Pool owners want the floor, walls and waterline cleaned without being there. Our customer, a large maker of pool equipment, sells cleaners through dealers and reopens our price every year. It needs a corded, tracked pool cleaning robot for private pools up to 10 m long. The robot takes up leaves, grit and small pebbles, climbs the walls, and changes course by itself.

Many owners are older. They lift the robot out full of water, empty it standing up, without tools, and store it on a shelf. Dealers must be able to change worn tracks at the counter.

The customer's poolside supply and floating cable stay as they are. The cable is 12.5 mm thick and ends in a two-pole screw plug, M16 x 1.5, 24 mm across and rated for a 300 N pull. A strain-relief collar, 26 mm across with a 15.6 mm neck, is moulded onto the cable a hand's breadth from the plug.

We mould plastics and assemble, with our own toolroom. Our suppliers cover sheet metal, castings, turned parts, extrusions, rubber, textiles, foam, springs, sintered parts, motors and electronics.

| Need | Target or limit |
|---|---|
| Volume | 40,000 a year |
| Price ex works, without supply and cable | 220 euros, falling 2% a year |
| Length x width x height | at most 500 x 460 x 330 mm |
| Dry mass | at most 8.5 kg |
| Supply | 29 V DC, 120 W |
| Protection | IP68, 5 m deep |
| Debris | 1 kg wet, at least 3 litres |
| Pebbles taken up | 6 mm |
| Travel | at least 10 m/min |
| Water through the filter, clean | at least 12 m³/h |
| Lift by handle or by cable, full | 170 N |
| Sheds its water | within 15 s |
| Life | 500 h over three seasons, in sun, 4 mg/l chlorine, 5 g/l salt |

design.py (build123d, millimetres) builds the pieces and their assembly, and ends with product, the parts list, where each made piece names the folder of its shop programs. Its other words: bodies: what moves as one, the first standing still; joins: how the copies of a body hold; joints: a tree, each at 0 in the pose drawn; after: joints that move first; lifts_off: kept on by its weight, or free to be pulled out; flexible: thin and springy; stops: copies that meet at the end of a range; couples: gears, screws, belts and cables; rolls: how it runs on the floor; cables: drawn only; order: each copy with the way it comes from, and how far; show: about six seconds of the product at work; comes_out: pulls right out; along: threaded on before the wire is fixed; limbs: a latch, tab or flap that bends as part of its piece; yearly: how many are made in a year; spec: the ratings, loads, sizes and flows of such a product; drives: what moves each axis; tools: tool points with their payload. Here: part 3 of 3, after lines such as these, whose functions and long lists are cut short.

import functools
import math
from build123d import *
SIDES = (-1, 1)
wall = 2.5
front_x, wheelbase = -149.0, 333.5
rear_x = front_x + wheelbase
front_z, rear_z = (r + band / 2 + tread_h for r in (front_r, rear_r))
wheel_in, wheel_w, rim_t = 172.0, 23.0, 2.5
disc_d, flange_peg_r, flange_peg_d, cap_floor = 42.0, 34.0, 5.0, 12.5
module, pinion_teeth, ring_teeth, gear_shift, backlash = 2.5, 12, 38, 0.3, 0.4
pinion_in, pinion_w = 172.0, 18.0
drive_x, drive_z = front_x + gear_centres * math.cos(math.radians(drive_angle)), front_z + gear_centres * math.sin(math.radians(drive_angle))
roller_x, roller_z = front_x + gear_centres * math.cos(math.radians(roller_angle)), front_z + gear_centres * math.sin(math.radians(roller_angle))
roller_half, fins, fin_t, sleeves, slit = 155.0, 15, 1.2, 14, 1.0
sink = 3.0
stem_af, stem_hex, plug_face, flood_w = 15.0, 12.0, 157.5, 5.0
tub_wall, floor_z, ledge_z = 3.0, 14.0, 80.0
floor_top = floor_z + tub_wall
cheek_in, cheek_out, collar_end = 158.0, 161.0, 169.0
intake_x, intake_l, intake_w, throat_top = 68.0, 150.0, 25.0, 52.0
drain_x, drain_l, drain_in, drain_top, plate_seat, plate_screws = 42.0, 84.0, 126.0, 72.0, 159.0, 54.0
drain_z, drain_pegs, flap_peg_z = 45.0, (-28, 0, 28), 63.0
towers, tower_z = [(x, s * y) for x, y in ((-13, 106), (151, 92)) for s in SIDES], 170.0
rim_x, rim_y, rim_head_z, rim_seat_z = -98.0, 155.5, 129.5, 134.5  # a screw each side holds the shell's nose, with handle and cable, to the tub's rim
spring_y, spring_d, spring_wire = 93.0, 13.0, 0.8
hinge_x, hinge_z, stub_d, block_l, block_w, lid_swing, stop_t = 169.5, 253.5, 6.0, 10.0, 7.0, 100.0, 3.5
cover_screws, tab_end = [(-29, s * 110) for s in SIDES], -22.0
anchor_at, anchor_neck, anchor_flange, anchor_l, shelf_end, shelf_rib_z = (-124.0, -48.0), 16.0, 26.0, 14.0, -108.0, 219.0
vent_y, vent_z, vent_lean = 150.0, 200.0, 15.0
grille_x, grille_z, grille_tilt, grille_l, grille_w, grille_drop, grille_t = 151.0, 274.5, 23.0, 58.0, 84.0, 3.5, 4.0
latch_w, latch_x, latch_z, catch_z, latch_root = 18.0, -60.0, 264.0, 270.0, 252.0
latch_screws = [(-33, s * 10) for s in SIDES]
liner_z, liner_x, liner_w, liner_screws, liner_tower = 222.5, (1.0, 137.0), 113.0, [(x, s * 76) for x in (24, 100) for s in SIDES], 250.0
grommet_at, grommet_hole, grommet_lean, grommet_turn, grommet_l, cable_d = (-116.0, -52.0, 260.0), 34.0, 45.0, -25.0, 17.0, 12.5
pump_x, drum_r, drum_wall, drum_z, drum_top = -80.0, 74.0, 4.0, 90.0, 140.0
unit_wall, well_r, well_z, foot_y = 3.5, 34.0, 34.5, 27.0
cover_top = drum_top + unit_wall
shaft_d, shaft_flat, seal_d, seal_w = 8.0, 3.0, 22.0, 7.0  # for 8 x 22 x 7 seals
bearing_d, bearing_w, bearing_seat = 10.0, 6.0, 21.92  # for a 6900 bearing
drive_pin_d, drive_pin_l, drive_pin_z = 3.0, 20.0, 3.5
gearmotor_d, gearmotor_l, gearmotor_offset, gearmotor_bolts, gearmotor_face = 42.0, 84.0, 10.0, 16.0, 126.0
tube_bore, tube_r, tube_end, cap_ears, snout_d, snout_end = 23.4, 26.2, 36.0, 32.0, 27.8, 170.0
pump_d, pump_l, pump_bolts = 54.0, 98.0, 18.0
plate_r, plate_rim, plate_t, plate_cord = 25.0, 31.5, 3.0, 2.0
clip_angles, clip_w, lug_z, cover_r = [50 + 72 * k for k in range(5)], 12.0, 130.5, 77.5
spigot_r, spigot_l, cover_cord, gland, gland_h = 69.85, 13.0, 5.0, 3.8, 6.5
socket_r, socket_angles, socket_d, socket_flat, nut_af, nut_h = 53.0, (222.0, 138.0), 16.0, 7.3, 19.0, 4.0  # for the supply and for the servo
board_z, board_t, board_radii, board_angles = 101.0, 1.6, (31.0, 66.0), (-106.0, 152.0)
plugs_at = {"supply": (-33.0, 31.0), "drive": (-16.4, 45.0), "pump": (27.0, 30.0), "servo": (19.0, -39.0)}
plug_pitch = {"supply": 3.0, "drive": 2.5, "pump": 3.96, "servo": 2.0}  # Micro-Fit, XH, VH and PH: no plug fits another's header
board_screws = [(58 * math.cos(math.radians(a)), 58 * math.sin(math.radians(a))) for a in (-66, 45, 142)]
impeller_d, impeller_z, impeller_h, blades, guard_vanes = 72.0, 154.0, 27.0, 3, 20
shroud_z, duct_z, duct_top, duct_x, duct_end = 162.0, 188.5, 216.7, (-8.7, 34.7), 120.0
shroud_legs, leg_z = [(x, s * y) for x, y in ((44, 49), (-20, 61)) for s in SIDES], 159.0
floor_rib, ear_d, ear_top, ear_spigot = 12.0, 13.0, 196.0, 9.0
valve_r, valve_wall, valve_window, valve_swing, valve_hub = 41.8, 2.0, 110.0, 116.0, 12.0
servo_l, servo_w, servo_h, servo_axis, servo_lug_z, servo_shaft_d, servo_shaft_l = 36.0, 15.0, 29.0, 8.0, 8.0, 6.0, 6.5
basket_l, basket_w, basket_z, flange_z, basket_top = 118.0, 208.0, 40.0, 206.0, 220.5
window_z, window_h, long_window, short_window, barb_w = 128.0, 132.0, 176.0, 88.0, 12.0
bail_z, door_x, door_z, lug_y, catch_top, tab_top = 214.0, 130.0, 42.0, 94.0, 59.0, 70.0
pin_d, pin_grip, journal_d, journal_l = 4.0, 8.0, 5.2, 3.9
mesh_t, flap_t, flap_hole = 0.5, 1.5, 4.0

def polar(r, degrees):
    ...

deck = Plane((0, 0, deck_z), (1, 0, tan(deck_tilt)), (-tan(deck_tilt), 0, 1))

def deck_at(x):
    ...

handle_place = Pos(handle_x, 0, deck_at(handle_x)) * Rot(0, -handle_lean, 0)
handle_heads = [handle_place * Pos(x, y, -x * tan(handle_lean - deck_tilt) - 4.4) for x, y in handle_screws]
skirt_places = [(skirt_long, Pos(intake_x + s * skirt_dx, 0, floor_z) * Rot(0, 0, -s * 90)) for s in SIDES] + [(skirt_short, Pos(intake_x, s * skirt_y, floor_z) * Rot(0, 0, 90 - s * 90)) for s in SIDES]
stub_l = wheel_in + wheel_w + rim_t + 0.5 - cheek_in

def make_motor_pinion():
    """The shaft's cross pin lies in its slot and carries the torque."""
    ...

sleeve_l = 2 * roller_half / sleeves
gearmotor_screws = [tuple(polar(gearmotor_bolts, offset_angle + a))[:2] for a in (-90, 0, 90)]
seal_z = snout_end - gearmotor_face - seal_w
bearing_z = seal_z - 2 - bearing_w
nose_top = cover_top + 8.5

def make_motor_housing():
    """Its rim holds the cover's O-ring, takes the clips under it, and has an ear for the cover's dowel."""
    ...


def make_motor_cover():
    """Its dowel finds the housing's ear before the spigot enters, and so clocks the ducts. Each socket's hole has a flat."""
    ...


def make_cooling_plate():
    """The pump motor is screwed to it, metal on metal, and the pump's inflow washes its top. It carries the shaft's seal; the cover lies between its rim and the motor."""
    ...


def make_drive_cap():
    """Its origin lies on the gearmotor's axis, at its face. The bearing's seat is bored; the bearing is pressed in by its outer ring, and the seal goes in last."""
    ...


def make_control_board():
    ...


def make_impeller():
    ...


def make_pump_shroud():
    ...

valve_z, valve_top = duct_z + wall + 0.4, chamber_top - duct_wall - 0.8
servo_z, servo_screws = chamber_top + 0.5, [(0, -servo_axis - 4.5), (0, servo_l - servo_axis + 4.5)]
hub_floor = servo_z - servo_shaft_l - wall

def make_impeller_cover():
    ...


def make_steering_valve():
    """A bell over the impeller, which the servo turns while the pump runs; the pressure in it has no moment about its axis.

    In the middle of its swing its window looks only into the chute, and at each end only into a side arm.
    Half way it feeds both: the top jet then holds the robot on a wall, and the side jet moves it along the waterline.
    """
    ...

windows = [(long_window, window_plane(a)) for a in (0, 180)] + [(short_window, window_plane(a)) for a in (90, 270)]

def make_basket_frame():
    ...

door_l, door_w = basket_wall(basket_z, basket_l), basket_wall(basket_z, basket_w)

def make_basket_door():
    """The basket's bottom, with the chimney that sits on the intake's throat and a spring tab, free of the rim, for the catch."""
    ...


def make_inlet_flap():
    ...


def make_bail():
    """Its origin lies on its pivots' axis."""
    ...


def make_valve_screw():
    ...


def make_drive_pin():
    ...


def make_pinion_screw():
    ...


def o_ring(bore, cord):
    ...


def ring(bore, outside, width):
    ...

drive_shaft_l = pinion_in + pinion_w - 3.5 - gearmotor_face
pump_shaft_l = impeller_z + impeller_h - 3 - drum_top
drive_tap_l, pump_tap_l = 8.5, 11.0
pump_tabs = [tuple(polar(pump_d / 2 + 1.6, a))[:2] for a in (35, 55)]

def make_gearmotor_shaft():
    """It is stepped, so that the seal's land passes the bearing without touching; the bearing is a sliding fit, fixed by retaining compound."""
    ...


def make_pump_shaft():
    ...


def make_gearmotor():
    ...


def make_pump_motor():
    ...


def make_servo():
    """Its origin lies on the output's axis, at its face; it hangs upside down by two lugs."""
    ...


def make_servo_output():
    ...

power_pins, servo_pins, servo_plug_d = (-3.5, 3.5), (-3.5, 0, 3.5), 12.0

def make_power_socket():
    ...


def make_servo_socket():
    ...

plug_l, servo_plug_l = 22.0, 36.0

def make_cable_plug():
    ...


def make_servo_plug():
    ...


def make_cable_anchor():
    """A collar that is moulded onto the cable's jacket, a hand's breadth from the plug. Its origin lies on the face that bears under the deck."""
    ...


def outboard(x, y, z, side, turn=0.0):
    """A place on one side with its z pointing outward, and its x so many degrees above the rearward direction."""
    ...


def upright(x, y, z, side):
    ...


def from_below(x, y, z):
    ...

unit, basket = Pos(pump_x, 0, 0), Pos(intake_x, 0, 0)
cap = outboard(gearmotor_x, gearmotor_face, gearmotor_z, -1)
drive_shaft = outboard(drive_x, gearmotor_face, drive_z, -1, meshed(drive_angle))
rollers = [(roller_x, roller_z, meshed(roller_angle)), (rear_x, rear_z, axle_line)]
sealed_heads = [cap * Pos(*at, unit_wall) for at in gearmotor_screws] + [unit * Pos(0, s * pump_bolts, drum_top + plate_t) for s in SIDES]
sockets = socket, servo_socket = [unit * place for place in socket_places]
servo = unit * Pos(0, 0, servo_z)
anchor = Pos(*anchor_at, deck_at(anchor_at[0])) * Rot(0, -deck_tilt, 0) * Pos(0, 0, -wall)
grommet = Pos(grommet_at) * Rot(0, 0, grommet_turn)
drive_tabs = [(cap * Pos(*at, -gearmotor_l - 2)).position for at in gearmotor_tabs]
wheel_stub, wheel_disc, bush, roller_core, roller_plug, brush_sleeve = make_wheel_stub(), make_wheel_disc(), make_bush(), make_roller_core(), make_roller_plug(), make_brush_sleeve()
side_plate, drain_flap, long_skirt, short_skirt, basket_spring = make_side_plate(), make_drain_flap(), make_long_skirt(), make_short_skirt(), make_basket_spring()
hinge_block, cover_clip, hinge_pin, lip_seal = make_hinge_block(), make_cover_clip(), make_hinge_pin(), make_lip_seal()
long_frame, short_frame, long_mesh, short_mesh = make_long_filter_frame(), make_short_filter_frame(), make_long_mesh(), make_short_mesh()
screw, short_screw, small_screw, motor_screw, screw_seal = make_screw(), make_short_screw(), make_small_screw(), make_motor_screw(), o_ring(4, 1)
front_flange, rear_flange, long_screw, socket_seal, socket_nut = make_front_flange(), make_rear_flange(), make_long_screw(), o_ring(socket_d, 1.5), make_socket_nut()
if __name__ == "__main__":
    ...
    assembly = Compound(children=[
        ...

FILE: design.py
        *[outboard(x, 0, z, -1, turn) * roller_core for x, z, turn in rollers],  # Roller core
        *[outboard(x, plug_face, z, s, turn) * roller_plug for x, z, turn in rollers for s in SIDES],  # Roller plug
        *[outboard(x, k * sleeve_l - roller_half, z, -1, turn) * brush_sleeve for x, z, turn in rollers for k in range(sleeves)],  # Brush sleeve
        *[upright(drain_x, plate_seat, drain_z, s) * side_plate for s in SIDES],  # Side plate
        *[upright(drain_x, drain_in, flap_peg_z, s) * drain_flap for s in SIDES],  # Drain flap
        *[place * long_skirt for _, place in skirt_places[:2]],  # Long skirt
        *[place * short_skirt for _, place in skirt_places[2:]],  # Short skirt
        unit * make_motor_housing(),  # Motor housing-1
        unit * make_motor_cover(),  # Motor cover-1
        unit * Pos(0, 0, drum_top - gland_h / 2) * o_ring(139, cover_cord),  # Cover seal-1
        unit * make_cooling_plate(),  # Cooling plate-1
        unit * Pos(0, 0, cover_top - 0.375 * plate_cord) * o_ring(2 * plate_r, plate_cord),  # Plate seal-1
        *[unit * Rot(0, 0, a) * Pos(cover_r, 0, drum_top) * Rot(90, 0, 0) * cover_clip for a in clip_angles],  # Cover clip
        unit * Pos(0, 0, board_z) * make_control_board(),  # Control board-1
        cap * make_drive_cap(),  # Drive cap-1
        cap * Pos(0, 0, -1.6) * o_ring(46, 2),  # Cap seal-1
        cap * make_gearmotor(),  # Gearmotor-1
        drive_shaft * make_gearmotor_shaft(),  # Gearmotor shaft-1
        drive_shaft * Pos(0, 0, bearing_z) * ring(13.84, seal_d, bearing_w),  # Bearing outer ring-1
        drive_shaft * Pos(0, 0, bearing_z) * ring(bearing_d, 13.8, bearing_w),  # Bearing inner ring-1
        *[place * lip_seal for place in (drive_shaft * Pos(0, 0, seal_z), unit * Pos(0, 0, nose_top - seal_w))],  # Lip seal
        drive_shaft * Pos(-drive_pin_l / 2, 0, pinion_in - gearmotor_face + drive_pin_z) * Rot(0, 90, 0) * make_drive_pin(),  # Drive pin-1
        drive_shaft * Pos(0, 0, pinion_in - gearmotor_face) * make_motor_pinion(),  # Motor pinion-1
        drive_shaft * Pos(0, 0, pinion_in + pinion_w - gearmotor_face) * make_pinion_screw(),  # Pinion screw-1
        unit * Pos(0, 0, drum_top) * make_pump_motor(),  # Pump motor-1
        unit * Pos(0, 0, drum_top) * make_pump_shaft(),  # Pump shaft-1
        unit * Pos(0, 0, impeller_z) * make_impeller(),  # Impeller-1
        socket * make_power_socket(),  # Power socket-1
        servo_socket * make_servo_socket(),  # Servo socket-1
        *[place * Pos(0, 0, -0.6) * socket_seal for place in sockets],  # Socket seal
        *[place * Pos(0, 0, -unit_wall - nut_h) * socket_nut for place in sockets],  # Socket nut
        socket * Pos(0, 0, 3) * make_cable_plug(),  # Cable plug-1
        anchor * make_cable_anchor(),  # Cable anchor-1
        servo_socket * Pos(0, 0, 3) * make_servo_plug(),  # Servo plug-1
        unit * make_pump_shroud(),  # Pump shroud-1
        unit * make_impeller_cover(),  # Impeller cover-1
        unit * make_steering_valve(),  # Steering valve-1
        servo * make_servo(),  # Servo-1
        servo * make_servo_output(),  # Servo output-1
        from_below(pump_x, 0, hub_floor) * make_valve_screw(),  # Valve screw-1
        basket * make_basket_frame(),  # Basket frame-1
        basket * make_basket_door(),  # Basket door-1
        basket * Pos(0, 0, throat_top + wall) * make_inlet_flap(),  # Inlet flap-1
        basket * Pos(0, 0, bail_z) * make_bail(),  # Bail-1
        *[basket * place * long_frame for _, place in windows[:2]],  # Long filter frame
        *[basket * place * short_frame for _, place in windows[2:]],  # Short filter frame
        *[basket * place * Pos(0, 0, wall + 1.5) * long_mesh for _, place in windows[:2]],  # Long mesh
        *[basket * place * Pos(0, 0, wall + 1.5) * short_mesh for _, place in windows[2:]],  # Short mesh
        *[basket * Pos(s * (basket_l / 2 + 1 + journal_l + 0.1), 0, bail_z) * Rot(0, 90 * s, 0) * hinge_pin for s in SIDES],  # Hinge pin
        *[upright(door_x, lug_y + journal_l, door_z, s) * hinge_pin for s in SIDES],  # Hinge pin
        *[Pos(intake_x, s * spring_y, floor_top) * basket_spring for s in SIDES],  # Basket spring
        *[Pos(*at, tower_z + wall) * screw for at in towers],  # Screw
        *[head * Rot(180, 0, 0) * screw for head in handle_heads],  # Screw
        *[Pos(x, y, deck_at(x) + 3) * screw for x, y in cover_screws],  # Screw
        *[from_below(*at, liner_tower - wall) * screw for at in liner_screws],  # Screw
        *[cap * Pos(s * cap_ears, 0, unit_wall) * screw for s in SIDES],  # Screw
        *[from_below(pump_x, s * foot_y, floor_z) * screw for s in SIDES],  # Screw
        *[outboard(roller_x, plug_face - stem_hex + 3, roller_z, s) * screw for s in SIDES],  # Screw
        *[from_below(rim_x, s * rim_y, rim_head_z) * screw for s in SIDES],  # Screw
        *[outboard(rear_x, wheel_in + wheel_w - cap_floor, rear_z, s) * long_screw for s in SIDES],  # Long screw
        *[unit * Pos(*at, ear_top) * long_screw for at in shroud_legs],  # Long screw
        *[outboard(drain_x + way * plate_screws, plate_seat + wall, drain_z, s) * short_screw for s in SIDES for way in SIDES],  # Short screw
        *[outboard(front_x, cheek_in + stub_l + wall, front_z, s) * short_screw for s in SIDES],  # Short screw
        *[unit * Pos(*at, board_z + board_t) * small_screw for at in board_screws],  # Small screw
        *[from_below(*at, latch_z - 2.1) * small_screw for at in latch_screws],  # Small screw
        *[servo * Pos(*at, servo_lug_z + wall) * small_screw for at in servo_screws],  # Small screw
        *[head * motor_screw for head in sealed_heads + [unit * Pos(0, 0, impeller_z + impeller_h)]],  # Motor screw
        *[head * Pos(0, 0, -0.4) * screw_seal for head in sealed_heads],  # Screw seal
    ]).move(Pos(0, 0, sink))


def copies(name, *numbers):
    return [f"{name}-{k}" for k in numbers]


def made(name, material, finish, **more):
    return {name: {"folder": name.lower().replace(" ", "_"), "material": material, "finish": finish, **more}}


def tapped(places, depth, top=0.0):
    return [{"male": False, "d": 4, "pitch": 0.7, "from": [x, y, top], "to": [x, y, top - depth]} for x, y in places]


def put(names, way=None, travel=40):
    step = {"put": [names] if isinstance(names, str) else names}
    return step | ({"from": list(way), "travel": travel} if way else {})


def placed(*point):
    """A point of the robot, as it stands over the floor."""
    return list(Vector(*point) + Vector(0, 0, sink))


def hinge(name, on, at, axis, **more):
    return {"name": name, "type": "hinge", "on": on, "moves": name, "at": placed(at), "axis": list(axis), **more}


def cable(d, finish, *points):
    return {"d": d, "finish": finish, "through": [["chassis", placed(p), list(way)] for p, way in points]}


def lead(colour, *points):
    return cable(1.8, colour + " plastic", *points)

def header(name, pole):
    """Where a wire enters the plug on one of the board's headers; pole is counted in pitches from its middle."""
    x, y = plugs_at[name]
    return (pump_x + x + pole * plug_pitch[name], y, board_z + board_t + 11)


def service_loop(r, z, angles):
    """A lead's way round the pump motor: it is long enough to be plugged in while the cover stands beside the housing."""
    way = math.copysign(90, angles[1] - angles[0])
    return [(polar(r, a) + Vector(pump_x, 0, z), polar(1, a + way)) for a in angles]


def brush(n):
    return copies("Brush sleeve", *range((n - 1) * sleeves + 1, n * sleeves + 1))


UP, DOWN, REAR, FRONT, LEFT, RIGHT = (0, 0, 1), (0, 0, -1), (1, 0, 0), (-1, 0, 0), (0, -1, 0), (0, 1, 0)
pale, dark, blue, black = "#c9d6d6 plastic", "#3d4f52 plastic", "#4aa6dc plastic", "#15181d plastic"
grey, white, tread_grey, brush_grey = "#454b55 plastic", "#f0eee4 plastic", "#aebfc6 rubber", "#8c9ca4 rubber"
gearmotor = "brushed DC gear motor 24 V 20 W, 42 mm, 40:1, 90 rpm, 1.5 N m, long shaft stepped 10 to 8 mm, cross-drilled"
pump_motor = "brushed DC motor 24 V 65 W, 54 mm, 2800 rpm, two ball bearings, 8 mm shaft"
servo_name = "submersible mini servo 6 V 1.4 A, IP68, 1 N m stall, 270 degrees, two ball bearings, with position sensor"
handle_up = tuple(Plane(handle_place).z_dir)
sleeve_way = Plane(grommet * Rot(0, grommet_lean, 0)).z_dir
outward = {1: LEFT, 2: RIGHT}
inward = {1: RIGHT, 2: LEFT}

product = {
    "name": "Tracked pool cleaning robot",
    "yearly": 40000,
    "pieces": {
        **made("Chassis tub", "ASA", black), **made("Shell", "ASA", pale), **made("Handle top", "ASA", pale), **made("Handle base", "ASA", pale),
        **made("Front cover", "ASA", dark), **made("Grommet", "rubber EPDM", "black rubber"), **made("Left outlet", "ASA", blue), **made("Right outlet", "ASA", blue),
        **made("Lid", "ASA", dark), **made("Lid liner", "ASA", dark), **made("Lid latch", "acetal (POM)", dark), **made("Top grille", "ASA", blue),
        **made("Float", "foam", "white foam"), **made("Hinge block", "acetal (POM)", pale),
        **made("Track", "TPE", tread_grey), **made("Side panel", "ASA", pale), **made("Front wheel", "acetal (POM)", grey), **made("Wheel stub", "acetal (POM)", white),
        **made("Wheel disc", "acetal (POM)", grey), **made("Rear wheel", "acetal (POM)", grey), **made("Roller pinion", "acetal (POM)", white), **made("Motor pinion", "acetal (POM)", white),
        **made("Front flange", "acetal (POM)", grey), **made("Rear flange", "acetal (POM)", grey), **made("Cooling plate", "stainless steel 316", "stainless steel"), **made("Basket gasket", "foam", "black foam"),
        **made("Bush", "HDPE", black), **made("Roller core", "PVC", grey), **made("Roller plug", "PP", black), **made("Brush sleeve", "TPE", brush_grey),
        **made("Side plate", "ASA", black), **made("Drain flap", "rubber EPDM", "black rubber"), **made("Long skirt", "TPE", "black rubber"), **made("Short skirt", "TPE", "black rubber"),
        **made("Motor housing", "PP-GF30", black), **made("Motor cover", "PP-GF30", black), **made("Drive cap", "PP-GF30", black), **made("Cover clip", "acetal (POM)", white),
        **made("Impeller", "PP-GF30", black), **made("Pump shroud", "PP", black), **made("Impeller cover", "PP", black), **made("Steering valve", "PP", black),
        **made("Basket frame", "PP", white), **made("Basket door", "PP", white), **made("Bail", "PP-GF30", white), **made("Hinge pin", "acetal (POM)", white),
        **made("Long filter frame", "PP", black), **made("Short filter frame", "PP", black),
        "Long mesh": {"folder": "long_mesh", "material": "fabric", "finish": "white fabric"},
        "Short mesh": {"folder": "short_mesh", "material": "fabric", "finish": "white fabric"},
        "Inlet flap": {"folder": "inlet_flap", "material": "rubber EPDM", "finish": "black rubber"},
        "Basket spring": {"folder": "basket_spring", "material": "stainless steel 316", "finish": "stainless steel", "flexible": True},
        "Control board": {"folder": "control_board", "material": "FR4", "finish": "green"},
        "Gearmotor": {"bought": gearmotor, "material": "steel", "finish": "zinc steel", "grams": 520, "threads": tapped(gearmotor_screws, 9)},
        "Gearmotor shaft": {"bought": gearmotor, "material": "stainless steel 316", "finish": "stainless steel", "grams": 38, "threads": tapped([(0, 0)], drive_tap_l, drive_shaft_l)},
        "Pump motor": {"bought": pump_motor, "material": "steel", "finish": "zinc steel", "grams": 920, "threads": tapped([(0, s * pump_bolts) for s in SIDES], 9)},
        "Pump shaft": {"bought": pump_motor, "material": "stainless steel 316", "finish": "stainless steel", "grams": 45, "threads": tapped([(0, 0)], pump_tap_l, pump_shaft_l)},
        "Servo": {"bought": servo_name, "material": "PBT-GF30", "finish": black, "grams": 32},
        "Servo output": {"bought": servo_name, "material": "stainless steel 316", "finish": "stainless steel", "grams": 4,
                         "threads": [{"male": False, "d": 3, "pitch": 0.5, "from": [0, 0, -servo_shaft_l], "to": [0, 0, 7 - servo_shaft_l]}]},
        "Drive pin": {"bought": "ISO2338 3x20", "material": "stainless steel 316", "finish": "stainless steel"},
        "Bearing outer ring": {"bought": "BEARING 6900"},
        "Bearing inner ring": {"bought": "BEARING 6900"},
        "Lip seal": {"bought": "twin-lip shaft seal 8 x 22 x 7, FKM, stainless spring", "material": "rubber FKM", "finish": "black rubber", "grams": 4},
        "Cover seal": {"bought": "ORING 139x5", "material": "rubber NBR"},
        "Plate seal": {"bought": "ORING 50x2", "material": "rubber NBR"},
        "Cap seal": {"bought": "ORING 46x2", "material": "rubber NBR"},
        "Socket seal": {"bought": "ORING 16x1.5", "material": "rubber NBR"},
        "Screw seal": {"bought": "ORING 4x1", "material": "rubber NBR"},
        "Power socket": {"bought": "bulkhead socket, 2 poles, keyed, potted, IP68, 10 A, M16 x 1.5", "material": "PBT-GF30", "finish": black, "grams": 14,
                         "threads": [{"male": True, "d": socket_d, "pitch": 1.5, "from": [0, 0, a], "to": [0, 0, b]} for a, b in ((-2, -11), (3, 13))]},
        "Servo socket": {"bought": "M12 bulkhead socket, 3 poles, A-coded, potted, IP68, 4 A, M16 x 1.5 shank", "material": "PBT-GF30", "finish": black, "grams": 12,
                         "threads": [{"male": True, "d": d, "pitch": pitch, "from": [0, 0, a], "to": [0, 0, b]} for d, pitch, a, b in ((socket_d, 1.5, -2, -11), (servo_plug_d, 1, 3, 13))]},
        "Servo plug": {"bought": "M12 plug moulded onto the servo's lead, 3 poles, A-coded, IP68, 4 A", "material": "PBT-GF30", "finish": black, "grams": 9,
                       "threads": [{"male": False, "d": servo_plug_d, "pitch": 1, "from": [0, 0, 0], "to": [0, 0, 10.5]}]},
        "Socket nut": {"bought": "gland lock nut M16 x 1.5, 19 across flats", "material": "brass C360", "finish": "nickel", "grams": 4,
                       "threads": [{"male": False, "d": socket_d, "pitch": 1.5, "from": [0, 0, 0], "to": [0, 0, nut_h]}]},
        "Cable anchor": {"bought": "strain relief collar moulded onto the cable, 300 N pull", "material": "TPU", "finish": "black rubber", "grams": 5},
        "Cable plug": {"bought": "plug moulded onto the cable, screw collar, 2 poles, keyed, IP68, 10 A, 300 N pull", "material": "PBT-GF30", "finish": black, "grams": 16,
                       "threads": [{"male": False, "d": socket_d, "pitch": 1.5, "from": [0, 0, 0], "to": [0, 0, 10.5]}]},
        "Screw": {"bought": "TAPPING 4.2x16", "material": "stainless steel 316", "finish": "stainless steel"},
        "Short screw": {"bought": "TAPPING 4.2x13", "material": "stainless steel 316", "finish": "stainless steel"},
        "Long screw": {"bought": "TAPPING 4.2x50", "material": "stainless steel 316", "finish": "stainless steel"},
        "Small screw": {"bought": "TAPPING 2.9x9.5", "material": "stainless steel 316", "finish": "stainless steel"},
        # The machine screws come with a locking patch
        "Valve screw": {"bought": "ISO7045 M3x8", "material": "stainless steel 316", "finish": "stainless steel"},
        "Motor screw": {"bought": "ISO7045 M4x10", "material": "stainless steel 316", "finish": "stainless steel"},
        "Pinion screw": {"bought": "ISO10642 M4x10", "material": "stainless steel 316", "finish": "stainless steel"},
    },
    "bodies": {
        "chassis": ["Chassis tub-1"],
        "drive": ["Gearmotor shaft-1", "Bearing inner ring-1", "Drive pin-1", "Motor pinion-1", "Pinion screw-1"],
        "left wheel": ["Front wheel-1", "Front flange-1"],
        "right wheel": ["Front wheel-2", "Front flange-2"],
        "front roller": ["Roller core-1", *copies("Roller plug", 1, 2), *brush(1), *copies("Roller pinion", 1, 2), *copies("Screw", 19, 20)],
        "rear roller": ["Roller core-2", *copies("Roller plug", 3, 4), *brush(2), *copies("Rear wheel", 1, 2), *copies("Rear flange", 1, 2), *copies("Long screw", 1, 2)],
        "impeller": ["Pump shaft-1", "Impeller-1", "Motor screw-6"],
        "valve": ["Steering valve-1", "Servo output-1", "Valve screw-1"],
        "lid": ["Lid-1", "Lid liner-1", "Basket gasket-1", "Lid latch-1", "Top grille-1", *copies("Screw", 11, 12, 13, 14), *copies("Small screw", 4, 5)],
        "basket": ["Basket frame-1", *[f"{size} {kind}-{k}" for size in ("Long", "Short") for kind in ("filter frame", "mesh") for k in (1, 2)], *copies("Hinge pin", 1, 2, 3, 4)],
        "bail": ["Bail-1"],
        "door": ["Basket door-1", "Inlet flap-1"],
    },
    "joins": [
        ["Handle top-1", "Handle base-1", "weld"], ["Grommet-1", "Front cover-1", "snap"], ["Float-1", "Shell-1", "press"],
        ["Left outlet-1", "Shell-1", "weld"], ["Right outlet-1", "Shell-1", "weld"], ["Impeller cover-1", "Pump shroud-1", "snap"], ["Inlet flap-1", "Basket door-1", "snap"],
        ["Bearing outer ring-1", "Drive cap-1", "press"], ["Bearing inner ring-1", "Gearmotor shaft-1", "glue"], ["Lip seal-1", "Drive cap-1", "press"], ["Lip seal-2", "Cooling plate-1", "press"],
        ["Cover seal-1", "Motor cover-1", "press"], ["Drive pin-1", "Gearmotor shaft-1", "press"], ["Cable anchor-1", "Shell-1", "snap"], ["Basket gasket-1", "Lid liner-1", "glue"],
        *[[f"{name}-{k}", "Chassis tub-1", how] for k in (1, 2) for name, how in (("Drain flap", "press"), ("Long skirt", "snap"), ("Short skirt", "snap"), ("Basket spring", "press"))],
        *[[f"Bush-{k}", "Chassis tub-1", how] for k, how in enumerate(("press", "press", "snap", "snap"), 1)],
        *[[name, f"Roller core-{n}", "press"] for n in (1, 2) for name in copies("Roller plug", 2 * n - 1, 2 * n) + brush(n)],
        *[[f"Hinge block-{k}", "Shell-1", "snap"] for k in (1, 2)],
        *[[f"Side panel-{k}", f"Side plate-{k}", "snap"] for k in (1, 2)],
        *[[clip, "Motor cover-1", "snap"] for clip in copies("Cover clip", 1, 2, 3, 4, 5)],
        *[[f"{size} filter frame-{k}", other, how] for size in ("Long", "Short") for k in (1, 2) for other, how in (("Basket frame-1", "snap"), (f"{size} mesh-{k}", "overmould"))],
        *[[pin, "Basket frame-1", "snap"] for pin in copies("Hinge pin", 1, 2, 3, 4)],
    ],
    "joints": [
        hinge("drive", "chassis", (drive_x, -pinion_in, drive_z), LEFT),
        hinge("left wheel", "chassis", (front_x, -wheel_in, front_z), LEFT),
        hinge("right wheel", "chassis", (front_x, wheel_in, front_z), LEFT),
        hinge("front roller", "chassis", (roller_x, 0, roller_z), LEFT),
        hinge("rear roller", "chassis", (rear_x, 0, rear_z), LEFT),
        hinge("impeller", "chassis", (pump_x, 0, impeller_z), DOWN),
        hinge("valve", "chassis", (pump_x, 0, valve_top), UP, range=[-valve_swing, valve_swing]),
        hinge("lid", "chassis", (hinge_x, 0, hinge_z), RIGHT, range=[0, lid_swing], after={"latch": 7}, holds_by=["Lid latch-1", "Front cover-1"]),
        # The lid's gasket holds the basket down on the throat; its springs lift it when the lid is opened
        {"name": "basket", "type": "slide", "on": "chassis", "moves": "basket", "at": placed(intake_x, 0, basket_z), "axis": UP, "range": [0, 240], "comes_out": True, "lifts_off": True, "after": {"latch": 7, "lid": lid_swing}},
        hinge("bail", "basket", (intake_x, 0, bail_z), REAR, range=[0, 180], after={"latch": 7, "lid": lid_swing}),
        hinge("door", "basket", (door_x, 0, door_z), LEFT, range=[0, 90], after={"latch": 7, "lid": lid_swing, "basket": 240, "door catch": 6}, holds_by=["Basket door-1", "Basket frame-1"]),
    ],
    "limbs": [
        {"name": "latch", "of": "Lid latch-1", "box": [[latch_x - 4, -20, latch_root + 4], [latch_x + 18.2, 20, 284]], "at": placed(latch_x, 0, latch_root + 3), "axis": RIGHT, "range": [0, 7]},
        {"name": "door catch", "of": "Basket door-1", "box": [[-door_l - 4, -13, basket_z + 2], [-door_l, 13, tab_top + 1]], "at": placed(intake_x - door_l - 1.4, 0, basket_z + 2), "axis": LEFT, "range": [0, 6]},
        {"name": "inlet flap", "of": "Inlet flap-1", "box": [[-14, -intake_l, -1], [25, intake_l, flap_t + 1]], "at": placed(intake_x - 14, 0, throat_top + wall + flap_t), "axis": LEFT, "range": [0, 50]},
    ],
    "stops": [{"joint": "basket", "at": 0, "between": ["Basket door-1", "Chassis tub-1"]}, {"joint": "lid", "at": lid_swing, "between": ["Lid-1", "Shell-1"]},
              *[{"joint": "bail", "at": at, "between": ["Bail-1", "Basket frame-1"]} for at in (0, 180)]],
    "couples": [
        {"follows": "left wheel", "drive": "drive", "ratio": pinion_teeth / ring_teeth, "between": ["Front wheel-1", "Motor pinion-1"]},
        {"follows": "front roller", "drive": "left wheel", "ratio": ring_teeth / pinion_teeth, "between": ["Roller pinion-1", "Front wheel-1"]},
        {"follows": "right wheel", "drive": "front roller", "ratio": pinion_teeth / ring_teeth, "between": ["Front wheel-2", "Roller pinion-2"]},
        {"follows": "rear roller", "drive": "left wheel", "between": ["Rear wheel-1", "Front wheel-1"], "belt": "Track-1"},
        {"follows": "rear roller", "drive": "right wheel", "between": ["Rear wheel-2", "Front wheel-2"], "belt": "Track-2"},
    ],
    "rolls": {"along": FRONT, "wheels": [["rear roller", *brush(2)]], "driven_by": "rear roller"},
    "drives": [
        {"joint": "drive", "by": ["Gearmotor-1", "Gearmotor shaft-1"], "rated": 1.5, "peak": 3.0, "speed": 540},
        {"joint": "impeller", "by": ["Pump motor-1", "Pump shaft-1"], "rated": 0.22, "peak": 0.45, "speed": 16800},
        {"joint": "valve", "by": ["Servo-1", "Servo output-1"], "rated": 0.35, "peak": 1.0, "speed": 400},
    ],
    "tools": [{"on": "Basket frame-1", "at": placed(intake_x, 0, window_z), "payload_kg": 1}],
    # One rail: 29 V DC, 4 A, from the poolside supply (120 W; its button is the stop and cuts all drives), through the blue cable, plug and socket to J1 and a 5 A fuse.
    # The board makes 3.3 V, 20 mA for its microcontroller and tilt sensor, which need no cable, and 6 V, 3 A for the servo and the gate driver U6.
    # Both bridges reverse, and chop the rail to the motors' 24 V. The controller reads the shunts of both, and trims the pump so that the rail never gives more than 4 A. It also slows the pump for turns on the floor, and before a clogged filter puts 0.1 bar across the mesh.
    # Pump motor: 3.4 A (82 W) from the bridge Q11 to Q22 and J2; an upper switch stays closed, and U6 chops a lower one. It starts once a cycle, on a ramp; its 7 A peak flows only at low speed, where the duty is under a half. The comparator on AMPS cuts each pulse there, and the controller stops a jammed pump within a second.
    # Gearmotor: 1 A (24 W) from bridge U3 and J3, which chops at 2 A. Its current on DRIVE_AMPS tells an obstacle or a jam: the controller backs off, and stops after three tries.
    # Servo: 0.2 A while it turns and 1.4 A at stall, from U5 and J4 through the M12 socket and plug; it has its own position sensor. There is no brake, encoder or fan.
    # The cable is drawn for its first metre of 15, without the supply
    "cables": [
        cable(cable_d, "#24508f rubber", ((socket * Pos(0, 0, 3 + plug_l)).position, UP), *[((anchor * Pos(0, 0, z)).position, deck.z_dir) for z in (-anchor_l, 0)],
              *[(Vector(grommet_at) + sleeve_way * reach, sleeve_way) for reach in (2, grommet_l)],
              ((-42, -78, 295), (1, -0.25, 0.1)), ((65, -102, 296), (1, -0.2, -0.05)), ((198, -124, 277), (1, -0.13, -0.2)),
              ((290, -131, 260), REAR), ((360, -124, 305), (1, 0.17, 0.8)), ((493, -100, 398), (1, 0.18, 0.6)), ((653, -70, 486), (1, 0.2, 0.55))),
        cable(3.5, "black rubber", ((pump_x - servo_w / 2, 22, servo_z + 20), FRONT), ((pump_x - 36, 32, servo_z + 5), (-0.4, 0.2, -1)), ((servo_socket * Pos(0, 0, 3 + servo_plug_l)).position, DOWN)),
        *[lead(colour, ((socket * Pos(x, 0, -13)).position, DOWN), *service_loop(38 - pole * 2, 123, (255, 300, 345, 390, 435, 470)), (header("supply", pole), DOWN))
          for pole, x, colour in zip((-0.5, 0.5), power_pins, ("red", "black"))],
        *[lead(colour, ((servo_socket * Pos(x, 0, -13)).position, DOWN), *service_loop(54 + pole * 2, 122, (115, 70, 25, -20, -40)), (header("servo", pole), DOWN))
          for pole, x, colour in zip((-1, 0, 1), servo_pins, ("black", "red", "white"))],
        *[lead(colour, (tab, RIGHT), ((tab.X - 2, -15, 111), RIGHT), ((pump_x - 50 + 2 * pole, 18, 116), (0.2, 1, 0.2)), ((pump_x - 34, 47 - pole, 119), (1, 0.3, 0.2)), (header("drive", pole / 2), DOWN)) for pole, tab, colour in zip(SIDES, drive_tabs, ("yellow", "blue"))],
        *[lead(colour, ((pump_x + x, y, drum_top - pump_l + 14), UP), ((pump_x + x, y, 116), UP), (header("pump", pole / 2), DOWN)) for pole, (x, y), colour in zip(SIDES[::-1], pump_tabs, ("red", "black"))],
    ],
    "order": [
        {"group": "drive", "steps": [put("Drive cap-1"), put(["Bearing outer ring-1", "Bearing inner ring-1"], RIGHT, 45), put("Cap seal-1", RIGHT, 10), put(["Gearmotor-1", "Gearmotor shaft-1"], RIGHT, 72),
                                     put(copies("Screw seal", 1, 2, 3), LEFT, 50), put(copies("Motor screw", 1, 2, 3), LEFT, 70), put("Lip seal-1", LEFT, 30), put("Drive pin-1", Plane(drive_shaft).x_dir, 20)]},
        {"group": "cover", "steps": [put("Motor cover-1"), put("Cover seal-1", DOWN, 24), put(copies("Socket seal", 1, 2), UP, 20), put(["Power socket-1", "Servo socket-1"], UP), put(copies("Socket nut", 1, 2), DOWN, 20),
                                     put("Plate seal-1", UP, 25), put("Cooling plate-1", UP, 25), put(["Pump motor-1", "Pump shaft-1"], DOWN, 60), put(copies("Screw seal", 4, 5), UP), put(copies("Motor screw", 4, 5), UP, 50),
                                     put("Lip seal-2", UP, 40)]},
        {"group": "motor unit", "steps": [put("Motor housing-1"), put("Control board-1", UP, 45), put(copies("Small screw", 1, 2, 3), UP, 50), put("@drive", LEFT, 95), put(copies("Screw", 15, 16), LEFT, 80),
                                          put("@cover", UP, 105), *[put(f"Cover clip-{k + 1}", polar(1, a), 15) for k, a in enumerate(clip_angles)], put("Impeller-1", UP, 30), put("Motor screw-6", UP, 15)]},
        *[{"group": f"roller {n}", "steps": [put(f"Roller core-{n}"), put(f"Roller plug-{2 * n}", RIGHT, 30), *[put(name, LEFT, 2 * roller_half - k * sleeve_l + 2) for k, name in enumerate(brush(n))],
                                             put(f"Roller plug-{2 * n - 1}", LEFT, 30)]} for n in (1, 2)],
        {"group": "handle", "steps": [put("Handle base-1"), put("Handle top-1", handle_up, 70)]},
        {"group": "valve", "steps": [put("Impeller cover-1"), put(["Servo-1", "Servo output-1"], UP, 35), put(copies("Small screw", 6, 7), UP, 35), put("Steering valve-1", DOWN, 55), put("Valve screw-1", DOWN, 55)]},
        {"group": "shell", "steps": [put("Shell-1"), put("Left outlet-1", LEFT, 60), put("Right outlet-1", RIGHT, 60), put("@handle", handle_up, 50), put(copies("Screw", 5, 6, 7, 8), [-v for v in handle_up], 160),
                                     put("Float-1", DOWN, 130)]},
        *[{"group": f"{size} filter {k}", "steps": [put(f"{size} mesh-{k}"), put(f"{size} filter frame-{k}", -Plane(place).z_dir, 10)]} for (size, k), (_, place) in zip([(s, k) for s in ("Long", "Short") for k in (1, 2)], windows)],
        {"group": "door", "steps": [put("Basket door-1"), put("Inlet flap-1", UP, 15)]},
        {"group": "basket", "steps": [put("Basket frame-1"), *[{"put": [f"@{size} filter {k}"], "path": [list(Plane(windows[n][1]).z_dir * 12), [0, 0, 175]]} for size, k, n in (("Long", 1, 0), ("Long", 2, 1), ("Short", 1, 2), ("Short", 2, 3))],
                                      {"put": ["@door"], "path": [[-1.6, 0, 0], [0, 0, -30]]}, put("Hinge pin-3", LEFT, 25), put("Hinge pin-4", RIGHT, 25), put("Bail-1", UP, 20), put("Hinge pin-1", FRONT, 15), put("Hinge pin-2", REAR, 15)]},
        {"group": "lid", "steps": [put("Lid-1"), put("Top grille-1", DOWN, 60), put("Lid latch-1", DOWN, 60), put(copies("Small screw", 4, 5), DOWN, 50), put("Hinge block-1", LEFT, 80), put("Hinge block-2", RIGHT, 80),
                                   put("Lid liner-1", DOWN, 70), put(copies("Screw", 11, 12, 13, 14), DOWN, 55), put("Basket gasket-1", DOWN, 10)]},
        put("Chassis tub-1"),
        put(copies("Long skirt", 1, 2) + copies("Short skirt", 1, 2), DOWN, 15),
        put(copies("Basket spring", 1, 2), UP, 180),
        *[step for k in (1, 2) for step in (put(f"Drain flap-{k}", outward[k], 80), put(f"Side plate-{k}", outward[k], 80), put(copies("Short screw", 2 * k - 1, 2 * k), outward[k], 60),
                                            {"put": [f"Wheel stub-{k}"], "path": [[0, inward[k][1] * 45, 0], [0, 0, -80]]})],
        {"put": ["@motor unit"], "path": [[0, 46, 0], [0, 0, 180]]},
        put(copies("Screw", 17, 18), DOWN, 25), put("Motor pinion-1", LEFT), put("Pinion screw-1", LEFT),
        # One arm holds each roller while the other pushes its stems in. Each wheel is meshed alone, while it or its pinion is still free to turn; the tracks follow, and then the outer flanges
        put(copies("Bush", 3, 4), REAR, 50), put("Bush-1", LEFT, 50), put("Bush-2", RIGHT, 50),
        put("@roller 1", DOWN, 75), *[step for k in (1, 2) for step in (put(f"Roller pinion-{k}", outward[k], 60), put(f"Screw-{18 + k}", outward[k], 75))],
        put("@roller 2", DOWN, 75), *[put(f"{name}-{k}", outward[k], 60) for name in ("Rear wheel", "Front wheel") for k in (1, 2)],
        *[put(f"{name}-{k + more}", outward[k], travel) for k in (1, 2)
          for name, more, travel in (("Track", 0, 40), ("Rear flange", 0, 35), ("Long screw", 0, 80), ("Front flange", 0, 20), ("Wheel disc", 0, 20), ("Short screw", 4, 25), ("Side panel", 0, 60))],
        put("@shell", UP, 170), put(copies("Screw", 1, 2, 3, 4), UP, 130), put(copies("Screw", 21, 22), DOWN, 135),
        # The cable's plug and anchor are first passed through the hole in the front cover, which hangs on the cable until its turn
        {"put": ["Cable plug-1"], "path": [[0, 0, 20], [25, -20, 0], [0, 0, 130]]}, {"put": ["Cable anchor-1"], "path": [[0, 10, 0], [6, 12, 0], [12, 10, 0], [0, 0, 80]]},
        {"put": ["Pump shroud-1"], "path": [[0, 0, 26], [5, 0, 0], [0, 0, 110]]}, put("@valve", UP, 110), put(copies("Long screw", 3, 4, 5, 6), UP, 130), put("Servo plug-1", UP, 120),
        {"put": ["Front cover-1"], "path": [[5, 0, 0.4], [0, 0, 6], [19, 0, 6], [0, 0, 70]]}, put(copies("Screw", 9, 10), UP, 70), {"put": ["Grommet-1"], "path": [[0, 0, 5], [10, 0, 10], [20, 0, 16]]},
        put("@basket", UP, 270), put("@lid", UP, 90),
    ],
    "show": [{"move": {"drive": 810, "impeller": 4320, "inlet flap": 50}, "seconds": 1.5, "steady": True},
             {"move": {"drive": 1080, "impeller": 5760, "valve": valve_swing}, "seconds": 0.5, "steady": True}, {"move": {"drive": 1458, "impeller": 7776, "valve": -valve_swing}, "seconds": 0.7, "steady": True},
             {"move": {"valve": 0, "inlet flap": 0}, "seconds": 0.3}, {"move": {"latch": 7}, "seconds": 0.2}, {"move": {"lid": lid_swing}, "seconds": 1},
             {"move": {"bail": 90}, "seconds": 0.5}, {"move": {"basket": 240}, "seconds": 1}, {"move": {"door catch": 6}, "seconds": 0.2}, {"move": {"door": 90}, "seconds": 0.6}],
    "spec": {"size": [445, 420, None], "grams": 7500, "volts": 29, "watts": 120, "ip": 68,
             "loads": [{"on": "Handle top-1", "newtons": 170, "way": UP}, {"on": "Cable anchor-1", "newtons": 170, "way": UP}],  # lifted from the pool, full of water
             "flows": [{"of": "water", "bar": 0.1, "in": placed(intake_x, 0, floor_z + 6), "out": placed(*out), "open": {"inlet flap": 50, "valve": turn}, "bore": 8}
                       for turn, out in ((0, [grille_x, 0, grille_z - 14]), (valve_swing, [pump_x + 12, duct_end + 10, vent_z]), (-valve_swing, [pump_x + 12, -duct_end - 10, vent_z]))]},
}
